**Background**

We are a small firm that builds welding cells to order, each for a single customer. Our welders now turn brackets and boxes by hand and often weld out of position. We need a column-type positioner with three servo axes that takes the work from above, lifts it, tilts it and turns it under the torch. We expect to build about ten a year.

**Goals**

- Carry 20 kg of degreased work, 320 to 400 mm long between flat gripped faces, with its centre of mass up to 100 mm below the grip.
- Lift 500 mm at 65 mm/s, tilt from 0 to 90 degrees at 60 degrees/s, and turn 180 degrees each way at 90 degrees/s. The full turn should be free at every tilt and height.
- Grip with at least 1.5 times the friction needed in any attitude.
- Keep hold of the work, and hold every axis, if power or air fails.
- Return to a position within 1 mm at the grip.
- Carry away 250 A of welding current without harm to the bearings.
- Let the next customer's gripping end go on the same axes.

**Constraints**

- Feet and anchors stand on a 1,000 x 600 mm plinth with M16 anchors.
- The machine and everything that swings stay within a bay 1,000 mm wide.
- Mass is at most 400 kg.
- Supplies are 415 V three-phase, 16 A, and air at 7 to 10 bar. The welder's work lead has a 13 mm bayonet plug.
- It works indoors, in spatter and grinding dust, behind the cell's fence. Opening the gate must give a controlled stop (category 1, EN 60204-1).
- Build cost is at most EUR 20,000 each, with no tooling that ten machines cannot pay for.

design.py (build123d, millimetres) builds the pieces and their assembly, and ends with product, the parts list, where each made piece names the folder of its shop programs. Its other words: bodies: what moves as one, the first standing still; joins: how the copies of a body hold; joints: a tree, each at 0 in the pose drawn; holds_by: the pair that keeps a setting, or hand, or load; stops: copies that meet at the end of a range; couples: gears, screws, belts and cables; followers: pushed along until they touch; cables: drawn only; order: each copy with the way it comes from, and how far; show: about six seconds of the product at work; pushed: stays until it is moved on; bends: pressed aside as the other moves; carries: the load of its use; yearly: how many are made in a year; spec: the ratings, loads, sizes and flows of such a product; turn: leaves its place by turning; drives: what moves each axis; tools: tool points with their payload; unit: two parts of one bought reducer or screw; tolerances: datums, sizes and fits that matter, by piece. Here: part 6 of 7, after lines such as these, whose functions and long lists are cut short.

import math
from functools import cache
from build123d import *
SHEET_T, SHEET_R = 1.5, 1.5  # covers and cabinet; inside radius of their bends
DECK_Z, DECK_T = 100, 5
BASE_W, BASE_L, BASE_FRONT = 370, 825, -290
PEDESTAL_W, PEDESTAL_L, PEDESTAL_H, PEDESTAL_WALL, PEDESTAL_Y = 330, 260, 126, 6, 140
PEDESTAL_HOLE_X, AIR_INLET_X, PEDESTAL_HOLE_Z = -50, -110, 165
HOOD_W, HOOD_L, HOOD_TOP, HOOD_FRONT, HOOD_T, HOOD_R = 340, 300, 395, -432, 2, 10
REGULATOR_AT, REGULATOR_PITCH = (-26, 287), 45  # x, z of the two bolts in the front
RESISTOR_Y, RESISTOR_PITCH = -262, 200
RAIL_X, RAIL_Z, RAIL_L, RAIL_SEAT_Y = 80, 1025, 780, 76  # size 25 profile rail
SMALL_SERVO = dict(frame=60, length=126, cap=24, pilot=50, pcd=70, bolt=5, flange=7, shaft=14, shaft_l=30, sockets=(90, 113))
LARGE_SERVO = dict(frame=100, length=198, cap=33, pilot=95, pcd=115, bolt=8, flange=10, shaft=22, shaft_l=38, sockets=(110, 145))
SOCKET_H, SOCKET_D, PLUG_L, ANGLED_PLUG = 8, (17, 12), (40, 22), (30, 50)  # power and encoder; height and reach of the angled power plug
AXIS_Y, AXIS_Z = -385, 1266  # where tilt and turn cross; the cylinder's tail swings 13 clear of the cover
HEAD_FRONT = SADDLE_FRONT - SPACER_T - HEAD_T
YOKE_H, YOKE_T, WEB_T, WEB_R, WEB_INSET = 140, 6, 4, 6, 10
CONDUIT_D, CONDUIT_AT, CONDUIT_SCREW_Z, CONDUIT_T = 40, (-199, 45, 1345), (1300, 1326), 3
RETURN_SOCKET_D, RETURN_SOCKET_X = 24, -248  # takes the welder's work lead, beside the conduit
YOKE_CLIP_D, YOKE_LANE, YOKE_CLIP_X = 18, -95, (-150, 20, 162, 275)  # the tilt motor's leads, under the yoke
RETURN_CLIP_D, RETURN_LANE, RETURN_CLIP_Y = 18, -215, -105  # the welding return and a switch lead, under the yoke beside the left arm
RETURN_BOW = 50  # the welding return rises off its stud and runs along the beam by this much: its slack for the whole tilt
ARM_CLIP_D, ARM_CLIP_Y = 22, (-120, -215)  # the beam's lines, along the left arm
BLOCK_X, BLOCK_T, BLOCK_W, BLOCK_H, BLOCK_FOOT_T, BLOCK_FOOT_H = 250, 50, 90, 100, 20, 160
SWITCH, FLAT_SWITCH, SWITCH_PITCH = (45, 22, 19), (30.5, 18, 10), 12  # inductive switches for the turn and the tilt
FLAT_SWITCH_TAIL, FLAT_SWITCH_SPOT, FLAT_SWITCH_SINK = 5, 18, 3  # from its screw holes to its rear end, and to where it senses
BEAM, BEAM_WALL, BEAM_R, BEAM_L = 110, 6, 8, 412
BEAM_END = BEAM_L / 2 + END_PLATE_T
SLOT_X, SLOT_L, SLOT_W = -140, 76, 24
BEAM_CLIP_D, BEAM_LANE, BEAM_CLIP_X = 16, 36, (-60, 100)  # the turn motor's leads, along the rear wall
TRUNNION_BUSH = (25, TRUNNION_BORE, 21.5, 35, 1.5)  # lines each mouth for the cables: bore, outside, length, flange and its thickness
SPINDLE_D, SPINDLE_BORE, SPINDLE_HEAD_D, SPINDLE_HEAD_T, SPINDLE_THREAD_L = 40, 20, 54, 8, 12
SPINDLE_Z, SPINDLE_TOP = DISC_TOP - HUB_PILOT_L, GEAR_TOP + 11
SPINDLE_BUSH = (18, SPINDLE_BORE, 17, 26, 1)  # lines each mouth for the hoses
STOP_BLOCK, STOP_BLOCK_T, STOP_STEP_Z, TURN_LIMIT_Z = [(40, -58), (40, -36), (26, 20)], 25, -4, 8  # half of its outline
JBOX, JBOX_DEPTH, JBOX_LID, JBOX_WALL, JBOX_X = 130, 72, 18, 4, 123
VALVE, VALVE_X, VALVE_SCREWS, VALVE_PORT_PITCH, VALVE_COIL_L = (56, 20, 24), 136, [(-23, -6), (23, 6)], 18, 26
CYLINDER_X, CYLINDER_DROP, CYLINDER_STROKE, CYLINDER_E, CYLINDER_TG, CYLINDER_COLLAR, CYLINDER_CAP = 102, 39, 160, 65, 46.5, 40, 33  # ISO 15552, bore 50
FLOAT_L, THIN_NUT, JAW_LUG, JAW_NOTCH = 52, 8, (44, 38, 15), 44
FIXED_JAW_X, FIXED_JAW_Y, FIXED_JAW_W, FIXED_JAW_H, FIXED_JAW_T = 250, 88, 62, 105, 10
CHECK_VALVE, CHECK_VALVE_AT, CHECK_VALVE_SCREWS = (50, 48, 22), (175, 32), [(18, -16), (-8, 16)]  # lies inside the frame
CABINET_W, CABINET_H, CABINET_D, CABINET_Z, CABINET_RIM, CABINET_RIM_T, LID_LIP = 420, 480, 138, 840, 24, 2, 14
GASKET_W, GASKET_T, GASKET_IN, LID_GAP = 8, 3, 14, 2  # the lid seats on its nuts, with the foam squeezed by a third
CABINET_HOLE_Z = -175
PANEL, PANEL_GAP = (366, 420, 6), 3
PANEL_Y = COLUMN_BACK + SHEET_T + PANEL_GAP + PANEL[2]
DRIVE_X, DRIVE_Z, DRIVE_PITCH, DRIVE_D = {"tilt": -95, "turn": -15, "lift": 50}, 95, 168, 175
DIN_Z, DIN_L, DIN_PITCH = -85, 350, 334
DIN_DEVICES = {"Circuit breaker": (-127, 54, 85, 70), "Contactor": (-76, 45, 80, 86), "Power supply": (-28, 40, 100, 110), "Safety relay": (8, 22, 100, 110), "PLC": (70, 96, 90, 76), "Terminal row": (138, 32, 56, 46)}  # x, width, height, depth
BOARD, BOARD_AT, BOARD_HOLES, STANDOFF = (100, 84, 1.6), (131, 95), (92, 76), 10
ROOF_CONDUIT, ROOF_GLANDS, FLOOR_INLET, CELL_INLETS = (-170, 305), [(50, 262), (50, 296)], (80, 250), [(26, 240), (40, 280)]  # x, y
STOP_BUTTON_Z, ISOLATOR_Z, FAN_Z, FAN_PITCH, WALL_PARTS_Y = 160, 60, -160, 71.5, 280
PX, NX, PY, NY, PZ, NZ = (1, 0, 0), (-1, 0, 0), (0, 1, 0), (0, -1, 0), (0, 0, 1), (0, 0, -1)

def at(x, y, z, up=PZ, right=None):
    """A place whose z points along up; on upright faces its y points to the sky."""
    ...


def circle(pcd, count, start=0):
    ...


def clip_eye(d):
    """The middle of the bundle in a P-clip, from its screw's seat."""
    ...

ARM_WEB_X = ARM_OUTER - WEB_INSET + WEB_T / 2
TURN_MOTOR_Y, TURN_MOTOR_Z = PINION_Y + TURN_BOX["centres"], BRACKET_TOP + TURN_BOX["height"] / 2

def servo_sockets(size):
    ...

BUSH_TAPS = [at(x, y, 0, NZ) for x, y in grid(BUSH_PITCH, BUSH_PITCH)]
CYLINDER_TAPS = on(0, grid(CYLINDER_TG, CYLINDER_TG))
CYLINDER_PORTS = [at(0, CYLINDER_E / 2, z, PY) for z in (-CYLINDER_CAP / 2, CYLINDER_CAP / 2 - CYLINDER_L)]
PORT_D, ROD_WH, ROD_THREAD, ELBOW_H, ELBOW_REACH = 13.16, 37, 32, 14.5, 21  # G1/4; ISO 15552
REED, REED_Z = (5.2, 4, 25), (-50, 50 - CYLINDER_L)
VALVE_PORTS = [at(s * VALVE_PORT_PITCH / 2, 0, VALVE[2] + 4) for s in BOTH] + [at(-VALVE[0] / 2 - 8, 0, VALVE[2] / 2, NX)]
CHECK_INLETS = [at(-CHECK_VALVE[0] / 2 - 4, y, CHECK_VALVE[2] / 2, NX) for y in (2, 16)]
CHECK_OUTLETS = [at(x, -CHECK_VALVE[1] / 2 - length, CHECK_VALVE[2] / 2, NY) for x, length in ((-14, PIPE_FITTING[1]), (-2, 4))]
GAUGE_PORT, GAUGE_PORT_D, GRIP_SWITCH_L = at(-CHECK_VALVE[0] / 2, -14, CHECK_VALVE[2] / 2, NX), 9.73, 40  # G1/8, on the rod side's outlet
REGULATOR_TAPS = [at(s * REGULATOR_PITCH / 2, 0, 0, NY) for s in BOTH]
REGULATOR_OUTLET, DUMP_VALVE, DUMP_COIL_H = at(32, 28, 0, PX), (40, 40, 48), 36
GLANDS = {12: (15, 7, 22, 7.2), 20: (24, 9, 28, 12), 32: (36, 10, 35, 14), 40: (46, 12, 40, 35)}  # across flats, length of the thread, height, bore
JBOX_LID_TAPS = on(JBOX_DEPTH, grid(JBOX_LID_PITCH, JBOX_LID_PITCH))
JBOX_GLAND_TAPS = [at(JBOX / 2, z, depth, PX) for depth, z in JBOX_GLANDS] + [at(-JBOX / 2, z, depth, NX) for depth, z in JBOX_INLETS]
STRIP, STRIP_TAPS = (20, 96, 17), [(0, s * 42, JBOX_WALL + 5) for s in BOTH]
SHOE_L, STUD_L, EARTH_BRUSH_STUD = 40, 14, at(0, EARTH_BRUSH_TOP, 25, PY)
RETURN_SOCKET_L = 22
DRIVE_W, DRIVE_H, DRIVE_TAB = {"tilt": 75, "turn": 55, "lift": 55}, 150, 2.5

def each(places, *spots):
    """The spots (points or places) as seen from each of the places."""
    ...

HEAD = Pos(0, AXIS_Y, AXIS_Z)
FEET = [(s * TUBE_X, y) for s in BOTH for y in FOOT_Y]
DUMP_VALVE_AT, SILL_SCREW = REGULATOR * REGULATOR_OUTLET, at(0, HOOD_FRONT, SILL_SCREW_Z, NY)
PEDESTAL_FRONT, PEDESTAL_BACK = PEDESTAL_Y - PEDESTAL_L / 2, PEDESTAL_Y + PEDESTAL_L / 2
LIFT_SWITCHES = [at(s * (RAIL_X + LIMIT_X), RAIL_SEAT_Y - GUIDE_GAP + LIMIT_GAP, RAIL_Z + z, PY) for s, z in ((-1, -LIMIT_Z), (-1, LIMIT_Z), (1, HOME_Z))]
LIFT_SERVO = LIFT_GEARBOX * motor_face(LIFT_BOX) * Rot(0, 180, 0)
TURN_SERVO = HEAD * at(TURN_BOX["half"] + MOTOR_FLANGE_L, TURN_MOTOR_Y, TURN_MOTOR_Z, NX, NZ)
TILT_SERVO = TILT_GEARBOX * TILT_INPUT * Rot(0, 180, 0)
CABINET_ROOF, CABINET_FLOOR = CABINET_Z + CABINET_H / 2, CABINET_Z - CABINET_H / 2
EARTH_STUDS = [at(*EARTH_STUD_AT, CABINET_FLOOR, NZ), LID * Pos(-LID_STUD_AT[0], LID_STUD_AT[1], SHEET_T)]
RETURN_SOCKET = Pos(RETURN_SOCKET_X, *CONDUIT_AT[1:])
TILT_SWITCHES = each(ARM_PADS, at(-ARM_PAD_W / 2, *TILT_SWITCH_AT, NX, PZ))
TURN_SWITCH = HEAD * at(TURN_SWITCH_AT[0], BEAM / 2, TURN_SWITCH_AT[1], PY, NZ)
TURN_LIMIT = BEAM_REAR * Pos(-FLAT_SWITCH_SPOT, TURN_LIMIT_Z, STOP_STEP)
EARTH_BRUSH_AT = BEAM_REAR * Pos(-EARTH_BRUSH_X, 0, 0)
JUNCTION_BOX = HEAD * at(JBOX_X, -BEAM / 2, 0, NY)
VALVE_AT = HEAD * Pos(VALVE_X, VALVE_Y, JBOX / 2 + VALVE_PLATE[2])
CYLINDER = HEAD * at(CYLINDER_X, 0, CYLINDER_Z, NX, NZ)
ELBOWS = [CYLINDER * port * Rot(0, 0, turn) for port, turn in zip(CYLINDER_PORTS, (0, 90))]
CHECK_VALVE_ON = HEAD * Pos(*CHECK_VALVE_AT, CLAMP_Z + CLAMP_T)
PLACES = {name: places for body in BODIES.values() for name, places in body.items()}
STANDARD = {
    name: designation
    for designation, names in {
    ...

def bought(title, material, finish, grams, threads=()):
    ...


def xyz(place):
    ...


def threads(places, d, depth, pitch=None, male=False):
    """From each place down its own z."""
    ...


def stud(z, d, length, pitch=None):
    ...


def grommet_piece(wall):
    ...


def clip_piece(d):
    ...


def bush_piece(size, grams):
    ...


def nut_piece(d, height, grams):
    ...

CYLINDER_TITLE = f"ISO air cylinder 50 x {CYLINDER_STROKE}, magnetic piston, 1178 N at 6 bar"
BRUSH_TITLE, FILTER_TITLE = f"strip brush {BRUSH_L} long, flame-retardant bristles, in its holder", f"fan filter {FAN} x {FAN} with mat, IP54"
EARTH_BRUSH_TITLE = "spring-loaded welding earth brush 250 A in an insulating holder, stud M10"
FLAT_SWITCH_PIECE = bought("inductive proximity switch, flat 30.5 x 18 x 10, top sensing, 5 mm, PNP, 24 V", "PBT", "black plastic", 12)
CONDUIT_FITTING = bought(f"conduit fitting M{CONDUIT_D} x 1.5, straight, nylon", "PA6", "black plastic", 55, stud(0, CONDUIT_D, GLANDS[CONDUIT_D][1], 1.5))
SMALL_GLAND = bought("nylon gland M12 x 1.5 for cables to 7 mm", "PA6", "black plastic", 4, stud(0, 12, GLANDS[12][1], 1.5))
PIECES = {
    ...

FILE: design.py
    "Ball bush": bought("housed linear ball bush 20, block 54 x 50 x 41, 882 N", "aluminium", "aluminium", 255, threads(BUSH_TAPS, 6, 12)),
    "Cylinder body": bought(CYLINDER_TITLE, "aluminium", "anodised aluminium", 1400, threads(CYLINDER_TAPS, 8, 16) + threads(CYLINDER_PORTS, PORT_D, 10, 1.337)),
    "Piston rod": bought(CYLINDER_TITLE, "chromed steel C45", "chrome", 760, stud(ROD_WH + ROD_THREAD, 16, ROD_THREAD, 1.5)),
    "Floating joint": bought("floating joint M16 x 1.5", "steel", "zinc steel", 300, threads([(0, 0, 0)], 16, ROD_THREAD - THIN_NUT + 3, 1.5) + stud(-FLOAT_L, 16, JAW_LUG[2] - 1, 1.5)),
    "Pipe elbow": bought("cutting-ring elbow G1/4, for 6 mm steel pipe", "steel", "zinc steel", 40, stud(0, PORT_D, 7, 1.337)),
    "Elbow": bought("push-in elbow G1/4, 6 mm tube, 10 bar", "brass", "nickel", 21, stud(0, PORT_D, 7, 1.337)),
    "Reed switch": bought("reed switch for a cylinder's slot, 24 V", "PBT", "black plastic", 1.2),
    "Clamp valve": bought("pneumatic solenoid valve 5/3, exhausting centre, exhaust throttles, push-in 6, 24 V DC 2 x 1 W", "aluminium", "aluminium", 110),
    "Check valve": bought("double pilot-operated check valve, soft seats, with hand release, push-in 6, one outlet with a cutting-ring fitting 6, 10 bar", "aluminium", "aluminium", 162, threads([GAUGE_PORT], GAUGE_PORT_D, 8, 0.907)),
    "Grip pressure switch": bought("pressure switch G1/8, 1 to 10 bar, PNP, 24 V", "brass", "nickel", 35, stud(0, GAUGE_PORT_D, 7, 0.907)),
    "Dump valve": bought("3/2 safety dump valve G1/4, monitored, with silencer, 24 V DC 2 W", "aluminium", "aluminium", 260, stud(0, PORT_D, 8, 1.337)),
    "Work contact": bought("sprung welding contact M16, copper tip 12, 250 A", "copper", "copper", 62, stud(0, 16, FIXED_JAW_T)),
    "Earth brush holder": bought(EARTH_BRUSH_TITLE, "phenolic laminate", "black plastic", 170),
    "Earth brush shoe": bought(EARTH_BRUSH_TITLE, "copper", "copper", 55),
    "Return socket": bought("welding cable panel socket 35-50, insulated, 315 A", "brass", "black plastic", 95, stud(0, RETURN_SOCKET_D, RETURN_SOCKET_L, 1.5)),
    "Return socket nut": nut_piece(RETURN_SOCKET_D, 6, 4),
    "Filter regulator": bought("air filter regulator G1/4, 10 bar, with pressure switch 24 V", "aluminium", "aluminium", 480, threads(REGULATOR_TAPS, 8, 18) + threads([REGULATOR_OUTLET], PORT_D, 10, 1.337)),
    "Air inlet": bought("bulkhead air coupling M12 x 1.5, 6 mm tube", "brass", "nickel", 35, stud(0, 12, 14, 1.5)),
    "Lift limit switch": bought("inductive proximity switch M8 x 1, 2 mm, PNP, 24 V", "brass", "nickel", 10, stud(30, 8, 30, 1)),
    "Tilt limit switch": FLAT_SWITCH_PIECE,
    "Turn limit switch": FLAT_SWITCH_PIECE,
    "Turn home switch": bought("inductive proximity switch, block 45 x 22 x 19, end sensing, 5 mm, PNP, 24 V", "PBT", "black plastic", 60),
    "Junction box": bought("junction box 130 x 130 x 90, with threaded entries", "ABS", "#d5d5d0 plastic", 260, threads(JBOX_LID_TAPS, 4, 14) + threads(STRIP_TAPS, 3, 8) + threads(JBOX_GLAND_TAPS, 12, JBOX_WALL, 1.5)),
    "Junction box lid": bought("lid of a junction box 130 x 130", "ABS", "#d5d5d0 plastic", 90),
    "Junction box gland": SMALL_GLAND,
    "Spare gland": bought("nylon gland M12 x 1.5 with its blanking plug", "PA6", "black plastic", 5, stud(0, 12, GLANDS[12][1], 1.5)),
    "Roof gland": bought("nylon gland M20 x 1.5 for cables of 7 to 12 mm", "PA6", "black plastic", 10, stud(0, 20, GLANDS[20][1], 1.5)),
    "Roof gland nut": nut_piece(20, 6, 2),
    "Encoder gland": SMALL_GLAND,
    "Cell gland": SMALL_GLAND,
    "Pedestal grommet": grommet_piece(PEDESTAL_WALL),
    "Hood grommet": grommet_piece(HOOD_T),
    "Cabinet grommet": grommet_piece(SHEET_T),
    "Slot grommet": bought(f"rubber edge grommet for a slot {SLOT_L} x {SLOT_W}, {BEAM_WALL} mm panel", "rubber", "black rubber", 8) | {"flexible": True},
    "Trunnion bush": bush_piece(TRUNNION_BUSH, 4.5),
    "Spindle bush": bush_piece(SPINDLE_BUSH, 1.8),
    "Yoke clip": clip_piece(YOKE_CLIP_D),
    "Return clip": clip_piece(RETURN_CLIP_D),
    "Arm clip": clip_piece(ARM_CLIP_D),
    "Beam clip": clip_piece(BEAM_CLIP_D),
    "Small gland nut": nut_piece(12, 5, 1),
    "Conduit fitting": CONDUIT_FITTING,
    "Carriage conduit fitting": CONDUIT_FITTING,
    "Mains gland": bought("nylon gland M32 x 1.5 for cables to 14 mm", "PA6", "black plastic", 32, stud(0, 32, GLANDS[32][1], 1.5)),
    "Large gland nut": nut_piece(32, 7, 6),
    "Conduit nut": nut_piece(CONDUIT_D, 8, 9),
    "Carriage conduit nut": nut_piece(CONDUIT_D, 8, 9),
    "Terminal strip": bought("barrier terminals, 10 ways, 2.5 mm2, 250 V", "PA6", "white plastic", 28),
    "Cable saddle": bought("nylon cable saddle 22, two holes", "PA6", "white plastic", 3),
    "Braking resistor": bought("braking resistor 100 ohm 200 W, aluminium-clad, with thermal switch", "aluminium", "aluminium", 380),
    "Panel spacer": bought(f"aluminium round spacer M5 x {PANEL_GAP}, plain, outside 10", "aluminium", "aluminium", 0.5),
    "Large servo drive": bought("servo drive 400 V 1.5 kW, 5.4 A, 14 A peak, with safe torque off, link terminals and brake chopper", "aluminium", "#3a3c40 plastic", 1800),
    "Small servo drive": bought("servo drive 400 V 0.5 kW, 1.9 A, 5.5 A peak, with safe torque off and link terminals", "aluminium", "#3a3c40 plastic", 1300),
    "DIN rail": bought(f"top-hat rail EN 60715, 35 x 7.5, {DIN_L} long", "steel", "zinc steel", 115),
    "Circuit breaker": bought("circuit breaker 3-pole C16, 415 V", "PA6", "white plastic", 330),
    "Contactor": bought("contactor 3-pole 18 A, 415 V, coil 24 V DC", "PA6", "grey plastic", 480),
    "Power supply": bought("rail power supply 400 V to 24 V, 120 W, 5 A", "aluminium", "aluminium", 600),
    "Safety relay": bought("safety relay, two channels, 24 V, 2 instant and 2 delayed contacts", "PA6", "yellow plastic", 180),
    "PLC": bought("motion PLC 24 V, 16 inputs, 14 outputs on a supply of their own, EtherCAT, Ethernet", "PA6", "#3a3c40 plastic", 400),
    "Terminal row": bought("rail terminals, 6 x 2.5 mm2 with earth", "PA6", "grey plastic", 60),
    "Standoff": bought("brass board post M3, 10 high, stud 6", "brass", "brass", 2, stud(0, 3, 6) + threads([(0, 0, STANDOFF)], 3, 7)),
    "Emergency stop": bought("emergency stop button 22 mm, 40 mm head, twist release, 2 NC", "PA6", "red plastic", 56, stud(0, 22, 13, 1.5)),
    "Isolator": bought("isolator switch 3-pole 16 A, 415 V, for a 22 mm hole", "PA6", "red plastic", 110, stud(0, 22, 13, 1.5)),
    "Switch nut": bought("fixing nut M22 x 1.5, nylon", "PA6", "grey plastic", 4, threads([(0, 0, 6)], 22, 6, 1.5)),
    "Fan": bought("axial fan 80 x 80 x 25, 24 V 2 W, 64 m3/h", "PBT", "black plastic", 80),
    "Filter grille": bought(FILTER_TITLE, "ABS", "grey plastic", 30),
    "Filter mat": bought(FILTER_TITLE, "felt", "white plastic", 2),
    "Lid gasket": bought(f"self-adhesive foam gasket {GASKET_W} x {GASKET_T}, closed-cell EPDM", "foam", "black rubber", 6),
}
PIECES["Spindle"]["threads"] = stud(SPINDLE_TOP, SPINDLE_D, SPINDLE_THREAD_L, 1.5)


def copies(*names):
    """All copies of each name; a name with its number stands for itself."""
    return [copy for name in names for copy in ([f"{name}-{k + 1}" for k in range(len(PLACES[name]))] if name in PLACES else [name])]


def to_all(kind, name, *others):
    return [[a, b, kind] for a in copies(name) for b in copies(*others)]


def to_own(kind, name, *others):
    """The copies of name are shared out, in order, among those of each of the others."""
    mine = copies(name)
    return [[a, copies(other)[k * len(PLACES[other]) // len(mine)], kind] for other in others for k, a in enumerate(mine)]


JOINS = [
    *to_all("weld", "Cross tube", "Base tube"),
    *to_all("weld", "Deck", "Base tube", "Cross tube", "Pedestal end", "Pedestal side"),
    *to_own("weld", "Foot boss", "Base tube"),
    *to_own("weld", "Outrigger", "Base tube"),
    *to_own("weld", "Outrigger cheek", "Outrigger", "Base tube"),
    *to_all("weld", "Earthing pad", "Base tube-2"),
    *to_all("weld", "Pedestal side", "Pedestal end"),
    *to_all("weld", "Pedestal top", "Pedestal end", "Pedestal side"),
    *to_all("weld", "Hood rim", "Hood wrapper", "Hood front", "Hood back"),
    *to_all("weld", "Hood wrapper", "Hood front", "Hood back"),
    *to_all("weld", "Column side", "Foot plate", "Column back", "Column rib", "Cross pad", "Top plate", "Apron"),
    *to_all("weld", "Column back", "Foot plate", "Column rib", "Top plate"),
    *to_all("weld", "Foot plate", "Apron", "Column gusset"),
    *to_own("weld", "Column gusset", "Column side"),
    *to_own("weld", "Rail bar", "Column side"),
    *to_all("weld", "Rail bar", "Column rib-2", "Column rib-3"),
    *to_own("weld", "Cover lug", "Column side"),
    *to_all("weld", "Yoke plate", "Head plate", "Inner web", "Outer web", "Arm pad"),

    *to_all("weld", "Head plate", "Outer web", "Upper rib", "Lower rib"),
    *to_all("weld", "Lower rib", "Yoke plate-1"),
    *to_all("weld", "Upper rib", "Yoke plate-2"),
    *to_all("weld", "Arm pad", "Inner web"),
    *to_own("weld", "Arm pad", "Outer web"),
    *to_all("weld", "Beam tube", "Beam end plate", "Shelf", "Shelf gusset", "Stop block"),
    *to_all("weld", "Shelf gusset", "Shelf"),
    *to_all("weld", "Gear guard lid", "Gear guard", "Left gear guard"),
    *to_all("weld", "Hub rib", "Spindle hub"),
    *to_all("weld", "Long frame tube", "Short frame tube", "Clamp pad"),
    *to_all("weld", "Clamp plate", "Long frame tube", "Short frame tube", "Cylinder bracket", "Cylinder gusset"),
    *to_all("weld", "Cylinder gusset", "Cylinder bracket"),
    *to_all("weld", "Jaw plate", "Jaw lug", "Jaw bar"),
    *to_own("weld", "Fixed jaw", "Fixed jaw foot"),
    *to_own("weld", "Fixed jaw rib", "Fixed jaw", "Fixed jaw foot"),
    *to_all("weld", "Cabinet", "Cabinet roof", "Cabinet floor"),
    *to_all("weld", "Cabinet rim", "Cabinet", "Cabinet roof", "Cabinet floor"),
    *to_all("weld", "Cabinet lid", "Lid bay", "Bay side"),
    *to_all("weld", "Lid bay", "Bay side"),
    *to_all("glue", "Lid gasket", "Cabinet lid"),
    *to_own("crimp", "Brush bristles", "Brush holder"),
    *to_all("press", "Column dowel", "Pedestal top"),
    *to_own("press", "Support dowel", "Cross pad"),
    *to_all("press", "Head dowel", "Saddle"),
    *to_own("press", "Block dowel", "Arm pad"),
    *to_all("press", "Adapter dowel", "Bearing block-2"),
    *to_own("press", "Trunnion dowel", "Beam end plate"),
    *to_all("press", "Turn bracket dowel", "Shelf"),
    *to_all("press", "Hub dowel", "Clamp pad"),
    *to_all("press", "Clinch nut", "Cabinet rim"),
    *to_all("press", "Hatch nut", "Hood wrapper"),  # of the hardened grade for stainless sheet
    *to_all("press", "Ball screw", "Thrust bearing inner", "Floating bearing inner"),
    *to_all("press", "Tilt bearing inner-1", "Idle trunnion"),
    *to_all("press", "Tilt bearing inner-2", "Drive trunnion"),
    *to_all("press", "Cartridge", "Spindle seal"),
    *to_all("press", "Trunnion bush", "Idle trunnion"),
    *to_all("press", "Spindle bush", "Spindle"),
    *to_all("snap", "Screw circlip", "Ball screw"),
    *to_all("snap", "Trunnion circlip-1", "Idle trunnion"),
    *to_all("snap", "Trunnion circlip-2", "Drive trunnion"),
    *to_all("snap", "DIN rail", *DIN_DEVICES),
    *to_all("snap", "Reed switch", "Cylinder body"),  # each is also locked in its slot by a grub screw of its own
    *to_own("snap", "Pedestal grommet", "Pedestal end"),
    *to_all("snap", "Hood grommet", "Hood back"),
    *to_all("snap", "Cabinet grommet", "Cabinet"),
    *to_all("snap", "Slot grommet", "Beam tube"),
]


def put(way, travel, *names, **more):
    return {"put": copies(*names), "from": list(way), "travel": travel, **more}


def bring(path, *names):
    return {"put": copies(*names), "path": [list(move) for move in path]}


def first(*names):
    return {"put": copies(*names)}


def group(name, *steps):
    return {"group": name, "steps": list(steps)}


def unit(name):
    """The parts of a bought motor or gearbox, without its screws and plugs."""
    return [part for part in PLACES if part.startswith(name) and part not in STANDARD and not part.endswith("servo plug")]


def both_sides(travel, name, inward=False):
    """The first half of the copies comes from the left, the rest from the right."""
    mine = copies(name)
    half = len(mine) // 2
    return [put(PX if inward else NX, travel, *mine[:half]), put(NX if inward else PX, travel, *mine[half:])]


def fixed_jaw_steps(k):
    return [first(f"Fixed jaw foot-{k}"), put(NZ, 20, f"Fixed jaw-{k}"), put(NZ, 110, f"Fixed jaw rib-{2 * k - 1}", f"Fixed jaw rib-{2 * k}"), put(NX, 50, f"Fixed pad-{k}"), put(NX, 50, f"Fixed pad screw-{2 * k - 1}", f"Fixed pad screw-{2 * k}")]


def rod_steps(k):
    """The supports go on last, one from each end."""
    return [first(f"Guide rod-{k}"), put(NX, 160, f"Ball bush-{k + 2}"), put(NX, 90, f"Ball bush-{k}"), put(NX, 30, f"Rod support-{k}"), put(PX, 30, f"Rod support-{k + 2}")]


def block_steps(k, inward):
    bearing = [put(inward, 30, f"Tilt bearing outer-{k}", f"Tilt bearing inner-{k}")]
    dowels = []
    if k == 2:
        dowels = [put(PX, 30, "Adapter dowel")]  # pressed while the bare block lies flat on the anvil
        bearing = [put(inward, 30, "Bearing shim-1"), *bearing, put(inward, 30, "Bearing shim-2")]
    return [first(f"Bearing block-{k}"), *dowels, *bearing, put(inward, 20, f"Bearing cover-{k}"), put(inward, 30, *copies("Bearing cover screw")[4 * k - 4 : 4 * k])]


ORDER = [
    # the base, welded
    first("Base tube"),
    put(PZ, 80, "Cross tube"),
    put(NZ, 30, "Foot boss"),
    put(PZ, 20, "Deck"),
    put(PZ, 80, "Outrigger"),
    put(PZ, 80, "Outrigger cheek"),
    put(PX, 90, "Earthing pad"),
    put(PZ, 20, "Pedestal end"),
    put(PZ, 140, "Pedestal side"),
    put(PZ, 20, "Pedestal top"),
    *[step for k in range(1, len(FEET) + 1) for step in (group(f"foot {k}", first(f"Levelling foot-{k}"), put(PZ, 50, f"Foot nut-{k}")), put(NZ, 50, f"@foot {k}"))],
    put(PY, 300, "Air inlet", "Pedestal grommet-2"),
    put(NY, 30, "Pedestal grommet-1"),
    put(PZ, 30, "Column dowel"),
    # the column, welded
    group(
        "column",
        first("Foot plate"),
        put(PZ, 20, "Column back"),
        put(NY, 240, "Column side"),
        put(NY, 230, "Column rib", "Cross pad"),
        put(NY, 110, "Rail bar"),
        put(PZ, 20, "Top plate"),
        put(NY, 30, "Apron", "Cover lug"),
        *both_sides(120, "Column gusset"),
    ),
    put(PZ, 30, "@column"),
    put(PZ, 250, "Column washer"),
    put(PZ, 250, "Column bolt"),
    # the lift
    put(NY, 110, "Lift limit switch"),
    bring([(0, 12, 0), (70, 0, 0), (0, -140, 0)], "Lift switch nut-1", "Lift switch nut-2"),
    bring([(0, 12, 0), (-70, 0, 0), (0, -140, 0)], "Lift switch nut-3"),
    put(NY, 150, "Support dowel"),
    put(NY, 90, "Rail"),
    put(NY, 110, "Rail screw"),
    bring([(0, 0, -770), (0, -90, 0)], "Guide block-2", "Guide block-4"),
    bring([(0, 0, -620), (0, -90, 0)], "Guide block-1", "Guide block-3"),
    group(
        "ball screw",
        first("Ball screw", "Ball nut"),
        put(PZ, 230, "Nut bracket"),
        put(NZ, 40, "Ball nut screw"),
        group("upper support", first("Screw support-2"), put(NZ, 20, "Buffer-3", "Buffer-4")),
        put(PZ, 140, "@upper support"),
        put(PZ, 110, "Thrust bearing outer-1", "Thrust bearing inner-1"),
        put(PZ, 110, "Thrust bearing outer-2", "Thrust bearing inner-2"),
        put(PZ, 80, "Support cap-2"),
        put(PZ, 80, *copies("Cap screw")[4:]),
        put(PZ, 80, "Bearing sleeve"),
        put(PZ, 60, "Screw lock nut"),
        put(PX, 60, "Coupling key-1"),
        group("lower support", first("Screw support-1"), put(PZ, 20, "Buffer-1", "Buffer-2")),
        put(NZ, 70, "@lower support"),
        put(NZ, 50, "Floating bearing outer", "Floating bearing inner"),
        put(NZ, 40, "Screw circlip"),
        put(NZ, 20, "Support cap-1"),
        put(NZ, 30, *copies("Cap screw")[:4]),
    ),
    put(NY, 150, "@ball screw"),
    put(NY, 150, "Support screw"),
    put(NY, 50, "Saddle"),
    put(NY, 60, "Guide screw", "Nut bracket screw"),
    put(NX, 30, "Brush holder-1", "Brush bristles-1"),
    put(PX, 30, "Brush holder-2", "Brush bristles-2"),
    *both_sides(30, "Brush screw"),
    put(PZ, 60, "Coupling hub-1"),
    put(NY, 80, "Coupling set screw-1"),
    put(PZ, 40, "Coupling spider"),
    put(PZ, 80, "Lift neck"),
    *[put(way, 30, f"Neck washer-{k + 1}") for k, way in enumerate((PX, PY, NX, NY))],
    put(PZ, 70, "Neck screw"),
    group(
        "lift gearbox",
        first(*unit("Lift gearbox")),
        group("stub", first("Stub shaft"), put(PX, 20, "Stub key", "Coupling key-2"), put(NZ, 30, "Coupling hub-2"), put(PY, 20, "Coupling set screw-2")),
        put(NZ, 90, "@stub"),
        put(PZ, 10, "Stub washer"),
        put(PZ, 30, "Stub screw"),
    ),
    put(PZ, 80, "@lift gearbox"),
    put(PZ, 100, "Lift gearbox screw"),
    put(PY, 130, *unit("Lift servo")),
    put(PY, 150, "Lift servo screw"),
    bring([(0, 0, -12), (0, 90, 0)], "Lift servo plug", "Lift encoder plug"),
    put(PZ, 140, "Lift guard"),
    put(PZ, 150, "Lift guard screw"),
    # the carriage
    put(NY, 50, "Head dowel"),
    put(NY, 60, "Carriage spacer"),
    group(
        "yoke",
        first("Head plate"),
        put(NY, 20, "Yoke plate"),
        put(NY, 260, "Inner web"),
        *both_sides(200, "Outer web"),
        put(NY, 120, "Upper rib", "Lower rib"),
        put(NY, 30, "Arm pad"),
    ),
    put(NY, 30, "@yoke"),
    put(NY, 300, "Head screw"),
    group("conduit bracket", first("Conduit bracket"), put(PZ, 50, "Carriage conduit fitting", "Return socket"), put(NZ, 70, "Carriage conduit nut", "Return socket nut")),
    put(NX, 30, "@conduit bracket"),
    put(NX, 70, "Conduit bracket screw"),
    put(NY, 30, "Block dowel"),
    *both_sides(30, "Tilt limit switch", inward=True),
    *both_sides(40, "Tilt switch screw", inward=True),
    *both_sides(30, "Tilt stop", inward=True),
    *both_sides(40, "Tilt stop screw", inward=True),
    put(NZ, 50, "Yoke clip", "Return clip"),
    put(NZ, 50, "Yoke clip screw"),
    put(NX, 30, "Arm clip"),
    put(NX, 40, "Arm clip screw"),
    # the head: clamp, spindle, beam, trunnions
    group(
        "head",
        first("Beam tube"),
        *both_sides(20, "Beam end plate"),
        put(NY, 20, "Shelf"),
        put(NZ, 100, "Shelf gusset"),
        put(PY, 20, "Stop block"),
        group(
            "cartridge",
            first("Cartridge"),
            put(NZ, 40, "Spindle bearing cup-1", "Spindle bearing cone-1"),
            put(NZ, 20, "Spindle seal-1"),
            put(PZ, 40, "Spindle bearing cup-2", "Spindle bearing cone-2"),
        ),
        put(PZ, 130, "@cartridge"),
        put(PZ, 30, "Cartridge screw", "Gear tray"),
        put(PZ, 30, "Gear tray screw"),
        group(
            "clamp",
            first("Clamp plate"),
            put(PZ, 30, "Long frame tube"),
            put(PZ, 40, "Short frame tube"),
            put(PZ, 20, "Clamp pad"),
            put(NZ, 20, "Cylinder bracket"),
            put(NZ, 90, "Cylinder gusset"),
            # the rods come with their bushes and supports; the jaw is screwed to the bushes while it is run from end to end
            *[step for k in (1, 2) for step in (group(f"rod {k}", *rod_steps(k)), put(NZ, 90, f"@rod {k}"))],
            put(NZ, 140, "Rod support screw"),
            put(NZ, 100, "Rod set screw"),
            group("jaw", first("Jaw plate"), put(PX, 70, "Jaw lug"), put(NZ, 20, "Jaw bar"), put(PX, 70, "Floating joint")),
            put(NZ, 90, "@jaw"),
            put(NZ, 100, "Bush screw"),
            put(NZ, 70, "Jaw pad"),
            put(PX, 100, "Jaw pad screw"),
            group("cylinder", first("Cylinder body", "Piston rod"), put(NY, 30, "Pipe elbow", "Elbow", "Reed switch"), put(NX, 50, "Rod nut")),
            put(PX, 450, "@cylinder"),
            put(NX, 60, "Cylinder screw"),
            group("check valve", first("Check valve"), put(NX, 20, "Grip pressure switch")),
            put(PZ, 50, "@check valve"),
            put(PZ, 50, "Check valve screw"),
            *[step for k in (1, 2) for step in (group(f"fixed jaw {k}", *fixed_jaw_steps(k)), put(NZ, 120, f"@fixed jaw {k}"))],
            put(NZ, 120, "Fixed jaw washer"),
            put(NZ, 140, "Fixed jaw screw"),
            put(PX, 50, "Work contact"),
            put(PZ, 30, "Hub dowel"),
            put(PZ, 40, "Rotary disc"),
            group(
                "hub",
                first("Spindle hub"),
                put(PZ, 50, "Hub rib"),
                group("spindle", first("Spindle"), put(PX, 20, "Hub key"), put(NZ, 30, "Spindle bush-1"), put(PZ, 30, "Spindle bush-2")),
                put(NZ, 200, "@spindle"),
            ),
            put(PZ, 30, "@hub"),
            put(PZ, 70, "Hub screw", "Home dog"),
        ),
        put(NZ, 160, "@clamp"),
        bring([(6, 0, 0), (0, 0, 50)], "Gear key"),
        put(PZ, 50, "Spindle seal-2"),
        put(PZ, 50, "Spindle gear"),
        put(PZ, 20, "Spindle lock nut"),
        put(PZ, 60, "Turn bracket dowel"),
        put(PZ, 60, "Turn bracket"),
        put(PZ, 70, "Turn bracket screw"),
        group("gear guard", first("Gear guard lid"), put(NZ, 20, "Gear guard", "Left gear guard")),
        put(PZ, 60, "@gear guard"),
        *both_sides(60, "Gear guard screw"),
        group(
            "turn gearbox",
            first(*unit("Turn gearbox")),
            group("pinion", first("Pinion shaft"), put(NY, 30, "Pinion key")),
            put(NZ, 90, "@pinion"),
            put(PZ, 10, "Pinion washer"),
            put(PZ, 30, "Pinion screw"),
        ),
        put(PZ, 50, "@turn gearbox"),
        put(PZ, 90, "Turn gearbox screw"),
        put(PX, 40, *unit("Turn servo")),
        put(PX, 150, "Turn servo screw"),
        put(PY, 20, "Turn servo plug", "Turn encoder plug"),
        put(PZ, 130, "Turn guard"),
        put(PZ, 130, "Turn guard screw"),
        put(PY, 70, "Turn home switch", "Turn limit switch", "Pawl stop", "Pawl washer", "Slot grommet", "Beam clip"),
        put(PY, 70, "Earth brush holder", "Earth brush shoe"),
        put(PY, 70, "Turn switch screw", "Turn limit screw", "Earth brush screw", "Beam clip screw"),
        put(PY, 60, "Stop pawl"),
        group("pivot", first("Pawl pivot"), put(NY, 50, "Pawl spring washer")),
        put(PY, 80, "@pivot"),
        put(NY, 120, "Pointer"),
        put(NY, 120, "Pointer screw"),
        group("junction box", first("Junction box"), put(PX, 20, *copies("Junction box gland")[:-2], "Spare gland"), put(NX, 20, *copies("Junction box gland")[-2:]), put(NY, 80, "Terminal strip"), put(NY, 80, "Terminal strip screw")),
        put(NY, 120, "@junction box"),
        put(NY, 100, "Junction box screw"),
        put(PZ, 120, "Valve plate"),
        put(PZ, 120, "Valve plate screw"),
        bring([(0, 0, -15), (0, -60, 0)], "Valve plate nut"),
        put(NY, 30, "Junction box lid"),
        put(NY, 40, "Junction lid screw"),
        put(PZ, 100, "Clamp valve"),
        put(PZ, 110, "Valve screw"),
        put(NY, 120, "Cable saddle"),
        put(NY, 120, "Saddle screw"),
        *both_sides(30, "Tilt dog"),
        *both_sides(30, "Stop dog"),
        *both_sides(30, "Trunnion dowel"),
        group("idle trunnion", first("Idle trunnion"), put(NX, 30, "Trunnion bush-1"), put(PX, 30, "Trunnion bush-2")),
        put(NX, 30, "@idle trunnion"),
        put(PX, 30, "Drive trunnion"),
        *both_sides(40, "Trunnion screw"),
        group("left block", *block_steps(1, PX)),
        put(NX, 80, "@left block"),
        group("right block", *block_steps(2, NX)),
        put(PX, 260, "@right block"),
        put(NX, 50, "Trunnion circlip-1"),
        put(PX, 230, "Trunnion circlip-2"),
        put(PY, 60, "Tilt key"),
        put(PX, 200, "Gearbox adapter"),
        put(PX, 200, "Adapter screw"),
        group("tilt gearbox", first(*unit("Tilt gearbox")), put(PX, 30, "Tilt gearbox cover screw")),
        put(PX, 160, "@tilt gearbox"),
        *[bring([(-35, 0, 0), way], f"Tilt gearbox screw-{k + 1}") for k, way in enumerate([(0, 60, 0), (0, 0, 90), (0, 0, 90), (0, -90, 0), (0, -150, -20), (0, 0, -40)])],
        put(PX, 20, "End washer"),
        put(PX, 40, "End washer screw"),
    ),
    put(NY, 200, "@head"),
    put(NY, 150, "Block screw"),
    put(PY, 50, *unit("Tilt servo")),
    put(PY, 230, "Tilt servo screw"),
    put(NZ, 20, "Tilt servo plug", "Tilt encoder plug"),
    put(PZ, 140, "Tilt guard"),
    put(PY, 220, "Tilt guard screw"),
    # the front cover slides down between saddle and head, and comes off the same way
    bring([(0, -4, 0), (0, 0, 1300)], "Front cover"),
    put(NY, 30, "Cover screw"),
    # the cabinet
    group(
        "cabinet",
        first("Cabinet"),
        put(PZ, 20, "Cabinet roof"),
        put(NZ, 20, "Cabinet floor"),
        put(PY, 20, "Cabinet rim"),
        put(PY, 20, "Clinch nut"),
        put(PZ, 20, "Conduit fitting", "Roof gland", "Encoder gland"),
        put(NY, 20, "Corner screw"),
        bring([(0, 20, 0), (30, 0, -35), (0, 130, 0)], "Corner nut-1"),
        bring([(0, 20, 0), (-30, 0, -35), (0, 130, 0)], "Corner nut-2"),
        bring([(0, 0, -35), (30, 0, 0), (0, 140, 0)], "Conduit nut", "Roof gland nut", "Small gland nut-1"),
        put(NZ, 20, "Mains gland", "Cell gland", "Earth stud-1"),
        bring([(0, 0, 35), (0, 80, 0)], "Earth lock washer-1"),
        bring([(0, 0, 35), (0, 80, 0)], "Earth stud nut-1"),
        bring([(0, 0, 35), (0, 140, 0)], "Large gland nut", "Small gland nut-2", "Small gland nut-3"),
        put(PY, 150, "Cabinet grommet"),
    ),
    put(PY, 80, "@cabinet"),
    put(PY, 150, "Panel spacer"),
    put(PY, 150, "Mounting plate"),
    put(PY, 150, "Cabinet screw"),
    put(NX, 60, "Emergency stop", "Isolator"),
    bring([(60, 0, 0), (0, 100, 0)], "Switch nut"),
    bring([(40, 0, 0), (0, 120, 0)], "Fan"),
    group("inlet filter", first("Filter grille-1"), put(PX, 20, "Filter mat-1")),
    put(NX, 30, "@inlet filter"),
    put(NX, 50, "Fan screw"),
    bring([(20, 0, 0), (0, 120, 0)], "Fan nut"),
    put(PY, 140, "Large servo drive", "Small servo drive", "DIN rail", "Standoff"),
    put(PY, 210, "Drive screw", "DIN rail screw"),
    put(PY, 140, "Brake board", *DIN_DEVICES),
    put(PY, 140, "Board screw"),
    group(
        "cabinet lid",
        first("Cabinet lid"),
        put(PY, 20, "Lid bay"),
        put(PY, 120, "Bay side"),
        put(NY, 30, "Lid gasket"),
        group("outlet filter", first("Filter grille-2"), put(NY, 20, "Filter mat-2")),
        put(PY, 20, "@outlet filter"),
        put(PY, 30, "Filter screw", "Earth stud-2"),
        put(NY, 140, "Filter nut", "Earth lock washer-2"),
        put(NY, 30, "Earth stud nut-2"),
    ),
    put(PY, 100, "@cabinet lid"),
    put(PY, 140, "Lid screw"),
    # the hood
    put(PZ, 40, "Braking resistor"),
    put(PZ, 40, "Resistor screw"),
    group(
        "hood",
        first("Hood rim"),
        group("wrapper", first("Hood wrapper"), bring([(10, 0, 0), (0, 0, -260)], "Hatch nut")),
        put(PZ, 20, "@wrapper"),
        put(NY, 40, "Hood front"),
        put(PZ, 300, "Hood back"),
        put(PY, 30, "Hood grommet"),
        put(NZ, 30, "Roof bolt"),
        put(PZ, 30, "Roof nut"),
        put(NY, 40, "Hood bolt-1", "Sill screw"),
        put(PY, 30, "Hood nut-1", "Sill nut"),
        put(PX, 40, "Hood bolt-2"),
        put(NX, 30, "Hood nut-2"),
        group("regulator", first("Filter regulator"), put(PX, 20, "Dump valve")),
        bring([(0, 30, 0), (0, 0, -270)], "@regulator"),
        put(NY, 40, "Regulator bolt"),
    ),
    put(PZ, 60, "@hood"),
    put(PZ, 320, "Hood screw"),
    put(NX, 30, "Hood hatch"),
    put(NX, 30, "Hatch screw"),
]

# ------------------------------------------------------------------ cables and hoses
# Supply: 415 V three-phase, 16 A -> terminal row -> isolator -> breaker -> contactor -> three servo drives.
# 24 V, 5 A from the rail supply -> safety relay, PLC, fan, switches; through the safety relay -> valves and brake board (2 A fuse).
# Lift and turn motors (1.4 A, 4.2 A peak) hang on the small drives, the tilt motor (4.7 A, 14 A peak) on the large one: one screened cable
#   each for windings, earth and brake (4 x 0.75 + 2 x 0.5 mm2, 10 across; tilt 4 x 1.5 + 2 x 0.5 mm2, 11.5 across), one for the encoder.
# Two cables join the drives' DC links, so that the large drive's chopper and the resistor also take the 72 W of the sinking lift.
#   The resistor's thermal switch lies in series with the contactor's coil.
# Brakes (0.3, 0.3 and 0.7 A) are switched by the brake board, whose relays the PLC drives and whose supply the safety relay cuts.
# The stop button and the fence's gate each open both channels of the safety relay. Its instant contacts drop the dump valve and the supply
#   of the PLC's valve outputs, and tell the PLC, which brakes the axes under power and then closes their brakes. Its delayed contacts
#   (0.5 s) drop the contactor, the drives' torque (one cable to each drive's STO input) and the brakes' supply.
# Gate and reset come to the safety relay by one cell cable. The other joins the PLC to the cell's controller and pendant: start, jog,
#   clamp and release come in, and "gripped" and "in position" go out. The fence belongs to the cell.
# Earth: terminal row -> stud in the cabinet's floor -> lid, column (by a cabinet screw) and hood; the motors by their own cables.
# Welding return, 250 A: work -> two sprung contacts -> fixed jaws -> clamp -> disc -> earth brush -> 50 mm2 lead -> insulated socket on the
#   carriage, which takes the welder's work lead. The seats along this path are left bare, and no bearing lies in it.
# PLC inputs: stop, three lift switches, two tilt switches, supply pressure and the dump valve's monitor directly; the turn's home and limit
#   switches, both reed switches and the grip pressure by the junction box and its signal cable. PLC outputs: both valve coils by the
#   junction box and the valve cable.
# Air: inlet (7 to 10 bar) -> filter regulator (6.5 bar) -> dump valve -> valve -> check valve on the clamp -> both cylinder ports, the rod side's by steel pipe. Without
#   power or air, or with a burst hose in the spindle, the check valve shuts both ports: the jaw stands, and keeps its grip. The PLC
#   lifts only while the grip pressure is at least 6 bar and neither reed switch is on.
BLACK_CABLE, HOSE, YELLOW_CABLE, WIRE, EARTH = "black rubber", "#2f8fd0 plastic", "#e9c463 plastic", "grey plastic", "green-yellow plastic"


def leg(body, corners, radius):
    """Stations along straight runs that are joined by bends of the radius."""
    points = [Vector(xyz(c)) for c in corners]
    ways = [(b - a).normalized() for a, b in zip(points, points[1:])]
    stations = [(points[0], ways[0])]
    for corner, a, b in zip(points[1:-1], ways, ways[1:]):
        reach = radius * math.tan(math.radians(a.get_angle(b)) / 2)
        stations.append((corner - a * reach, a))
        if reach > radius / 2:
            stations.append((corner + (b - a).normalized() * (math.hypot(radius, reach) - radius), (a + b).normalized()))
        stations.append((corner + b * reach, b))
    stations.append((points[-1], ways[-1]))
    return [[body, xyz(p), xyz(w)] for (p, w), after in zip(stations, stations[1:] + [None]) if not after or (after[0] - p).dot(w) > 1]


def conduit_bow(start, end):
    """Between the cabinet's roof and the carriage, as it stands at the top; the bow rolls down as the carriage sinks"""
    radius = (start[1] - end[1]) / 2
    return leg("frame", across(start, end, end[2] + radius), radius)[1:-1]


def cable(d, finish, **legs):
    """Each leg is a body and the corners on it. What goes from the frame to the carriage lies in the conduit."""
    stations = [leg(body, corners, 3.2 * d) for body, corners in legs.items()]
    if "frame" in legs and "carriage" in legs:
        stations.insert(1, conduit_bow(legs["frame"][-1], legs["carriage"][0]))
    return {"d": d, "finish": finish, "through": sum(stations, [])}


def on_head(*points):
    return each([HEAD], *points)


def device(name, end, dx=0, y=270):
    """A terminal on the top (end = 1) or the underside (end = -1) of a device on the rail."""
    x, _, height, _ = DIN_DEVICES[name]
    return (x + dx, y, CABINET_Z + DIN_Z + end * height / 2)


def drive(axis, end, dx=0, y=270):
    return (DRIVE_X[axis] + dx, y, CABINET_Z + DRIVE_Z + end * DRIVE_H / 2)


def board(end, dx):
    return (BOARD_AT[0] - dx, PANEL_Y + STANDOFF + BOARD[2] + 2, CABINET_Z + BOARD_AT[1] + end * (BOARD[1] / 2 - 2))


def across(a, b, z):
    return [a, (a[0], a[1], z), (b[0], b[1], z), b]


UPPER_WAY, MIDDLE_WAY, LOWER_WAY, BACK_HOLE_Z = 1040, 832, 682, CABINET_Z + CABINET_HOLE_Z  # heights of the wire ways
# The lines' places in the conduit (36 per cent full), the trunnion, the spindle and the column's hole
IN_CONDUIT = [(9, 0), (2, 11), (-6, 12), (-9, 0), (-12, 9), (0, -9), (-8, -11), (8, -11), (10, 11)]
IN_TRUNNION = [(-3.5, 6.5), (-6.5, -0.5), (-3, -7), (3, -7), (5.5, 2)]
IN_SPINDLE = [(-4.5, 0), (4.5, 0), (0, -6), (-2.2, 6.2), (2.2, 6.2)]
IN_BACK_HOLE = circle(17, 8) + [(0, 0)]
SMALL_POWER, LARGE_POWER = 10, 11.5  # the motors' cables
CONDUIT_START, CONDUIT_END = (*ROOF_CONDUIT, CABINET_ROOF + GLANDS[CONDUIT_D][2]), (*CONDUIT_AT[:2], CONDUIT_AT[2] + GLANDS[CONDUIT_D][2])


def up_conduit(k, start, level=UPPER_WAY):
    x, y = (a + b for a, b in zip(ROOF_CONDUIT, IN_CONDUIT[k]))
    return start + [(x, y, level), (x, y, CONDUIT_START[2])]


def from_drive(k, axis, dx, y):
    top = drive(axis, 1, dx, y)
    return up_conduit(k, [top, (top[0], y, UPPER_WAY)])


def from_under_drive(k, axis, level):
    """The thick cables leave by the drives' front edges, where they have room to bend."""
    x, y, z = drive(axis, -1, -15, PANEL_Y + DRIVE_D - 15)
    return up_conduit(k, [(x, y, z), (x, y, level)], level)


def from_plc(k, dx, y):
    top = device("PLC", 1, dx, y)
    return up_conduit(k, [top, (top[0], y, MIDDLE_WAY), (-151, 300 + 4 * k, MIDDLE_WAY), (-151, 300 + 4 * k, 1022)], 1046)


def down_conduit(k, level):
    x, y = CONDUIT_AT[0] + IN_CONDUIT[k][0], CONDUIT_AT[1] - IN_CONDUIT[k][1]
    return [(x, y, CONDUIT_END[2]), (x, y, level)]


def plug_end(servo, size, k):
    return xyz(servo * servo_sockets(size)[k] * Pos(0, 0, PLUG_L[k]))


YOKE_LANE_Z, RETURN_LANE_Z = (AXIS_Z - YOKE_H / 2 - clip_eye(d)[2] for d in (YOKE_CLIP_D, RETURN_CLIP_D))
TILT_POWER_END = xyz(TILT_SERVO * servo_sockets(LARGE_SERVO)[0] * Pos(-ANGLED_PLUG[1], 0, ANGLED_PLUG[0]))
TILT_ENCODER_END = plug_end(TILT_SERVO, LARGE_SERVO, 1)


def under_yoke(k, dy, dz, leave):
    """Through the clips, as far as x = leave."""
    y, z = HEAD_FRONT + YOKE_LANE + dy, YOKE_LANE_Z + dz
    return down_conduit(k, z) + [(CONDUIT_AT[0] + IN_CONDUIT[k][0], y, z), (leave, y, z)]


def along_arm(k, n):
    """Through the clips, and in a bow that is free to twist into the trunnion."""
    dy, dz = IN_TRUNNION[n]
    x, bow, z = dy - ARM_WEB_X - clip_eye(ARM_CLIP_D)[2], dy - BLOCK_X - BLOCK_T - 40, AXIS_Z + dz
    return down_conduit(k, z) + [(x, -105, z), (x, -255, z), (bow, -320, z), (bow, AXIS_Y + dy, z), (-BLOCK_X - BLOCK_T, AXIS_Y + dy, z)]


def in_beam(n, *points):
    return on_head((-BEAM_END, *IN_TRUNNION[n]), (-172, *IN_TRUNNION[n]), *points)


def to_turn_motor(n, k, slot_z, dz):
    plug, y, z = plug_end(TURN_SERVO, SMALL_SERVO, k), BEAM / 2 + clip_eye(BEAM_CLIP_D)[2], BEAM_LANE + dz
    return in_beam(n, (8 * k - 140, y + 5, slot_z), (8 * k - 94, y, z), (112, y, z), (plug[0], y + 6, z), (plug[0], y + 6, TURN_MOTOR_Z)) + [plug]


def gland(k, out):
    return JUNCTION_BOX * JBOX_GLAND_TAPS[k] * Pos(0, 0, out)


def to_strip(k):
    """In through a gland of the junction box, to the terminals."""
    x, _, z = xyz(gland(k, 0))
    toward = math.copysign(1, x - JBOX_X)
    return [gland(k, -18), (JBOX_X + toward * STRIP[0] / 2, AXIS_Y - BEAM / 2 - 20, AXIS_Z + 0.7 * (z - AXIS_Z))]


def into_spindle(x, n):
    """Under the turn motor, and down the spindle's bore."""
    dx, dy = IN_SPINDLE[n]
    return on_head((x, -88, 93), (x, 18, 93), (x - 20, 24, 140), (dx, dy, 140), (dx, dy, SPINDLE_TOP))


def out_of_spindle(n, x, y, z=-136):
    """Along the inside of the clamp's frame."""
    return on_head((*IN_SPINDLE[n], SPINDLE_Z), (*IN_SPINDLE[n], z), (x, y, z))


def through_column(n, *points):
    dx, dz = IN_BACK_HOLE[n]
    return [*points, (dx, 170 - dz, BACK_HOLE_Z + dz), (dx, 262 + 5 * n, BACK_HOLE_Z + dz)]


def from_hood(n, dx, dz, *points):
    x, y, z = PEDESTAL_HOLE_X + dx, 170 - IN_BACK_HOLE[n][1], PEDESTAL_HOLE_Z + dz
    return through_column(n, *points, (x, -175, z), (x, y, z), (IN_BACK_HOLE[n][0], y, 480))


def to_device(n, dx):
    x, y, z = device("PLC", -1, dx, 262 + 5 * n)
    return [(x, y, BACK_HOLE_Z + IN_BACK_HOLE[n][1]), (x, y, z)]


def lift_switch_lead(n, k, dx):
    x, y, z = xyz(LIFT_SWITCHES[k] * Pos(0, 0, 30))
    down = [(x, y + 15, z), (x, y + 15, z - 60), (0.6 * x, 170, z - 160), (IN_BACK_HOLE[n][0], 170 - IN_BACK_HOLE[n][1], 780)] if z > RAIL_Z else [(x, 170, z)]
    return cable(4, BLACK_CABLE, frame=through_column(n, (x, y, z), *down) + to_device(n, dx))


def lift_motor_lead(k, d):
    plug, (x, y) = plug_end(LIFT_SERVO, SMALL_SERVO, k), ROOF_GLANDS[k]
    return cable(d, BLACK_CABLE, frame=[plug, (plug[0], plug[1], 1440), (x, y, 1200), drive("lift", 1, x - DRIVE_X["lift"], y)])


def tilt_switch_lead(k, n, points):
    x, y, z = xyz(TILT_SWITCHES[n] * Pos(-FLAT_SWITCH_TAIL, 0, FLAT_SWITCH[2] / 2))
    return cable(4, BLACK_CABLE, frame=from_plc(k, 10 * n, 280), carriage=points + [(x, y + 95, points[-1][2]), (x, y + 45, z), (x, y, z)])


def clamp_lead(n, k, x, y, way):
    """From gland k of the junction box, down the spindle."""
    top = [gland(k, 38 + 5 * k), HEAD * Pos(226 + 5 * k, y, 70), HEAD * Pos(195, y, 116), HEAD * Pos(133, y, 128), HEAD * Pos(x, y + 8, 112)]
    return cable(4, YELLOW_CABLE, beam=to_strip(k)[::-1] + top + into_spindle(x, n), clamp=way)


def to_reed(n):
    """Under the steel pipe, and down through the clamp plate's slot."""
    tail = xyz(CYLINDER * at(0, CYLINDER_E / 2 - 1.5, REED_Z[n], PY))
    down = [(166, -42, -182), (tail[0], -50, -182)] if n else [(tail[0], -46, tail[2] - AXIS_Z)]
    return out_of_spindle(2 + n, *down[0][:2], -143) + on_head(*down) + [tail]


def to_check_valve(k):
    return out_of_spindle(k, 90, CHECK_VALVE_AT[1] + CHECK_INLETS[k].position.Y) + [CHECK_VALVE_ON * CHECK_INLETS[k] * Pos(0, 0, -8)]


def from_check_valve(k, y):
    """To over the clamp plate's slot."""
    outlet = xyz(CHECK_VALVE_ON * CHECK_OUTLETS[k] * Pos(0, 0, -8))
    return [outlet, (outlet[0], AXIS_Y + y, outlet[2])]


def port(k, out):
    return VALVE_AT * VALVE_PORTS[k] * Pos(0, 0, out)


def elbow(k, out):
    return ELBOWS[k] * Pos(ELBOW_REACH + out, 0, ELBOW_H)


def earth_stud(k, out=0):
    return xyz(EARTH_STUDS[k] * Pos(0, 0, -16 - out))


FRAME_BOND = xyz(PLACES["Cabinet screw"][2] * Pos(0, 0, 5))
MAINS_END, REGULATOR_Y = device("Terminal row", -1, 0, FLOOR_INLET[1]), HOOD_FRONT + 30
CABLES = [
    # to the carriage and the head
    {"d": CONDUIT_D + 2, "finish": "black plastic", "through": [["frame", CONDUIT_START, PZ], *conduit_bow(CONDUIT_START, CONDUIT_END), ["carriage", CONDUIT_END, NZ]]},
    cable(LARGE_POWER, BLACK_CABLE, frame=from_under_drive(0, "tilt", 822), carriage=under_yoke(0, -3.2, 0, 305) + [(345, *TILT_POWER_END[1:]), TILT_POWER_END]),
    cable(6, BLACK_CABLE, frame=from_drive(1, "tilt", 10, 300), carriage=under_yoke(1, 6, 0, 310) + [(*TILT_ENCODER_END[:2], YOKE_LANE_Z), TILT_ENCODER_END]),
    cable(SMALL_POWER, BLACK_CABLE, frame=from_under_drive(3, "turn", 810), carriage=along_arm(3, 4), beam=to_turn_motor(4, 0, 1, 3)),
    cable(6, BLACK_CABLE, frame=from_drive(2, "turn", 10, 320), carriage=along_arm(2, 3), beam=to_turn_motor(3, 1, -6, -5)),
    cable(7, BLACK_CABLE, frame=from_plc(5, -30, 285), carriage=along_arm(5, 1), beam=in_beam(1, (-140, -63, -3), (-90, -63, -8), (-40, -63, -8), (10, -75, -26)) + to_strip(10)),
    cable(5, BLACK_CABLE, frame=from_plc(6, -20, 275), carriage=along_arm(6, 2), beam=in_beam(2, (-140, -62, -9), (-90, -62, -16), (-45, -62, -16), (10, -75, -48)) + to_strip(11)),
    tilt_switch_lead(4, 0, down_conduit(4, RETURN_LANE_Z) + [(RETURN_LANE - 7, y, RETURN_LANE_Z) for y in (-60, -150)]),
    tilt_switch_lead(8, 1, under_yoke(8, 2.5, -6.3, 176) + [(200, -130, YOKE_LANE_Z - 10)]),
    # the welding return; its bow between brush and clip opens as the beam tilts
    cable(14, BLACK_CABLE, beam=each([EARTH_BRUSH_AT * EARTH_BRUSH_STUD], (0, 0, STUD_L), (0, 0, STUD_L + RETURN_BOW), (-RETURN_BOW, 0, STUD_L + RETURN_BOW)), carriage=[*[(RETURN_LANE + 2, y, RETURN_LANE_Z) for y in (-150, -70)], (RETURN_SOCKET_X, CONDUIT_AT[1], RETURN_LANE_Z), RETURN_SOCKET * Pos(0, 0, -RETURN_SOCKET_L - STUD_L)]),
    # on the beam and the clamp
    cable(4, BLACK_CABLE, beam=[TURN_SWITCH * Pos(18, -SWITCH[1] / 2, 10), *on_head((196, 65, -60), (196, -30, -74), (226, -79, -74)), gland(5, 38)] + to_strip(5)),
    cable(4, BLACK_CABLE, beam=[TURN_LIMIT * Pos(-FLAT_SWITCH_TAIL, 0, FLAT_SWITCH[2] / 2), *on_head((150, 75, TURN_LIMIT_Z), (202, 68, -66), (202, -30, -80), (232, -79, -80)), gland(6, 44)] + to_strip(6)),
    cable(4, BLACK_CABLE, beam=[VALVE_AT * Pos(VALVE[0] / 2 + VALVE_COIL_L - 3, 0, 12), *on_head((226, -100, 92)), gland(9, 38)] + to_strip(9)),
    clamp_lead(2, 0, 81, -124, to_reed(0)),
    clamp_lead(3, 1, 85.5, -130, to_reed(1)),
    clamp_lead(4, 2, 90, -136, out_of_spindle(4, 70, CHECK_VALVE_AT[1] + GAUGE_PORT.position.Y) + [CHECK_VALVE_ON * GAUGE_PORT * Pos(0, 0, GRIP_SWITCH_L)]),
    # air
    cable(6, HOSE, frame=[(AIR_INLET_X, PEDESTAL_BACK, PEDESTAL_HOLE_Z), (AIR_INLET_X, 200, PEDESTAL_HOLE_Z), (PEDESTAL_HOLE_X - 8, 80, PEDESTAL_HOLE_Z), (PEDESTAL_HOLE_X - 8, -175, PEDESTAL_HOLE_Z), (-110, REGULATOR_Y, REGULATOR_AT[1]), (REGULATOR_AT[0] - 32, REGULATOR_Y, REGULATOR_AT[1])]),
    cable(
        6,
        HOSE,
        frame=up_conduit(7, from_hood(3, 0, 8, *each([DUMP_VALVE_AT], (0, 0, DUMP_VALVE[2] - 10), (0, 0, DUMP_VALVE[2] + 45))) + [(-166, 335, BACK_HOLE_Z), (-166, 335, 980)], 1040),
        carriage=along_arm(7, 0),
        beam=in_beam(0, (-140, -70, 6), (-90, -70, -8), (-40, -70, -8), (34, -150, 4), (62, -156, 40), (68, -150, 82), (82, -110, 92)) + [port(2, -6)],
    ),
    cable(6, HOSE, beam=[port(0, -6), port(0, 24), *on_head((69, -100, 132))] + into_spindle(69, 0), clamp=to_check_valve(0)),
    cable(6, HOSE, beam=[port(1, -6), port(1, 24), *on_head((75.5, -94, 136))] + into_spindle(75.5, 1), clamp=to_check_valve(1)),
    cable(6, "zinc steel", clamp=from_check_valve(0, -47) + [elbow(0, 39), elbow(0, -10)]),  # steel pipe 6 x 1, up through the slot
    cable(6, HOSE, clamp=from_check_valve(1, -52) + on_head((173, -52, -212), (270, -47, -212)) + [elbow(1, 25), elbow(1, -10)]),
    # in the column and the hood
    lift_motor_lead(0, SMALL_POWER),
    lift_motor_lead(1, 6),
    lift_switch_lead(4, 0, -40),
    lift_switch_lead(2, 1, -15),
    lift_switch_lead(1, 2, 0),
    cable(4, BLACK_CABLE, frame=from_hood(0, 8, 0, (REGULATOR_AT[0], HOOD_FRONT + 76, REGULATOR_AT[1]), (REGULATOR_AT[0], -295, REGULATOR_AT[1])) + to_device(0, 15)),
    cable(4, BLACK_CABLE, frame=from_hood(7, 6, 6, *each([DUMP_VALVE_AT], *[(x, DUMP_VALVE[1] / 2 + DUMP_COIL_H / 2, DUMP_VALVE[2] / 2) for x in (11, 70)])) + [device("Safety relay", -1, -2, 297)]),
    cable(6, BLACK_CABLE, frame=from_hood(5, 0, -8, (PEDESTAL_HOLE_X, RESISTOR_Y, DECK_Z + 22), (PEDESTAL_HOLE_X, RESISTOR_Y, PEDESTAL_HOLE_Z - 8)) + [(-95, 325, BACK_HOLE_Z - 8), drive("tilt", -1, 0, 325)]),
    cable(4, BLACK_CABLE, frame=from_hood(8, 6, -6, (-20, RESISTOR_Y, DECK_Z + 22), (-20, RESISTOR_Y, PEDESTAL_HOLE_Z - 6)) + [(-60, 302, BACK_HOLE_Z), device("Contactor", -1, 16, 296)]),
    # in the cabinet
    cable(13, BLACK_CABLE, frame=[MAINS_END, (MAINS_END[0], FLOOR_INLET[1], 700), (*FLOOR_INLET, 636), (*FLOOR_INLET, 530), (0, 300, 400), (0, 330, DECK_Z + 7), (0, BASE_FRONT + BASE_L, DECK_Z + 7)]),
    cable(7, BLACK_CABLE, frame=[device("Safety relay", -1, 0, CELL_INLETS[0][1]), (8, CELL_INLETS[0][1], 690), (*CELL_INLETS[0], 640), (*CELL_INLETS[0], 540), (-20, 300, 400), (-20, 330, DECK_Z + 4), (-20, BASE_FRONT + BASE_L, DECK_Z + 4)]),
    cable(7, BLACK_CABLE, frame=[device("PLC", -1, -30, CELL_INLETS[1][1]), (*CELL_INLETS[1], 540), (20, 310, 400), (20, 330, DECK_Z + 4), (20, BASE_FRONT + BASE_L, DECK_Z + 4)]),
    cable(7, WIRE, frame=across(device("Terminal row", 1, 0, 245), (-186, WALL_PARTS_Y, CABINET_Z + ISOLATOR_Z - 11), MIDDLE_WAY + 4)),
    cable(7, WIRE, frame=across((-174, WALL_PARTS_Y, CABINET_Z + ISOLATOR_Z - 11), device("Circuit breaker", 1, 5), MIDDLE_WAY + 16)),

    cable(7, WIRE, frame=across(device("Circuit breaker", -1), device("Contactor", -1), LOWER_WAY)),
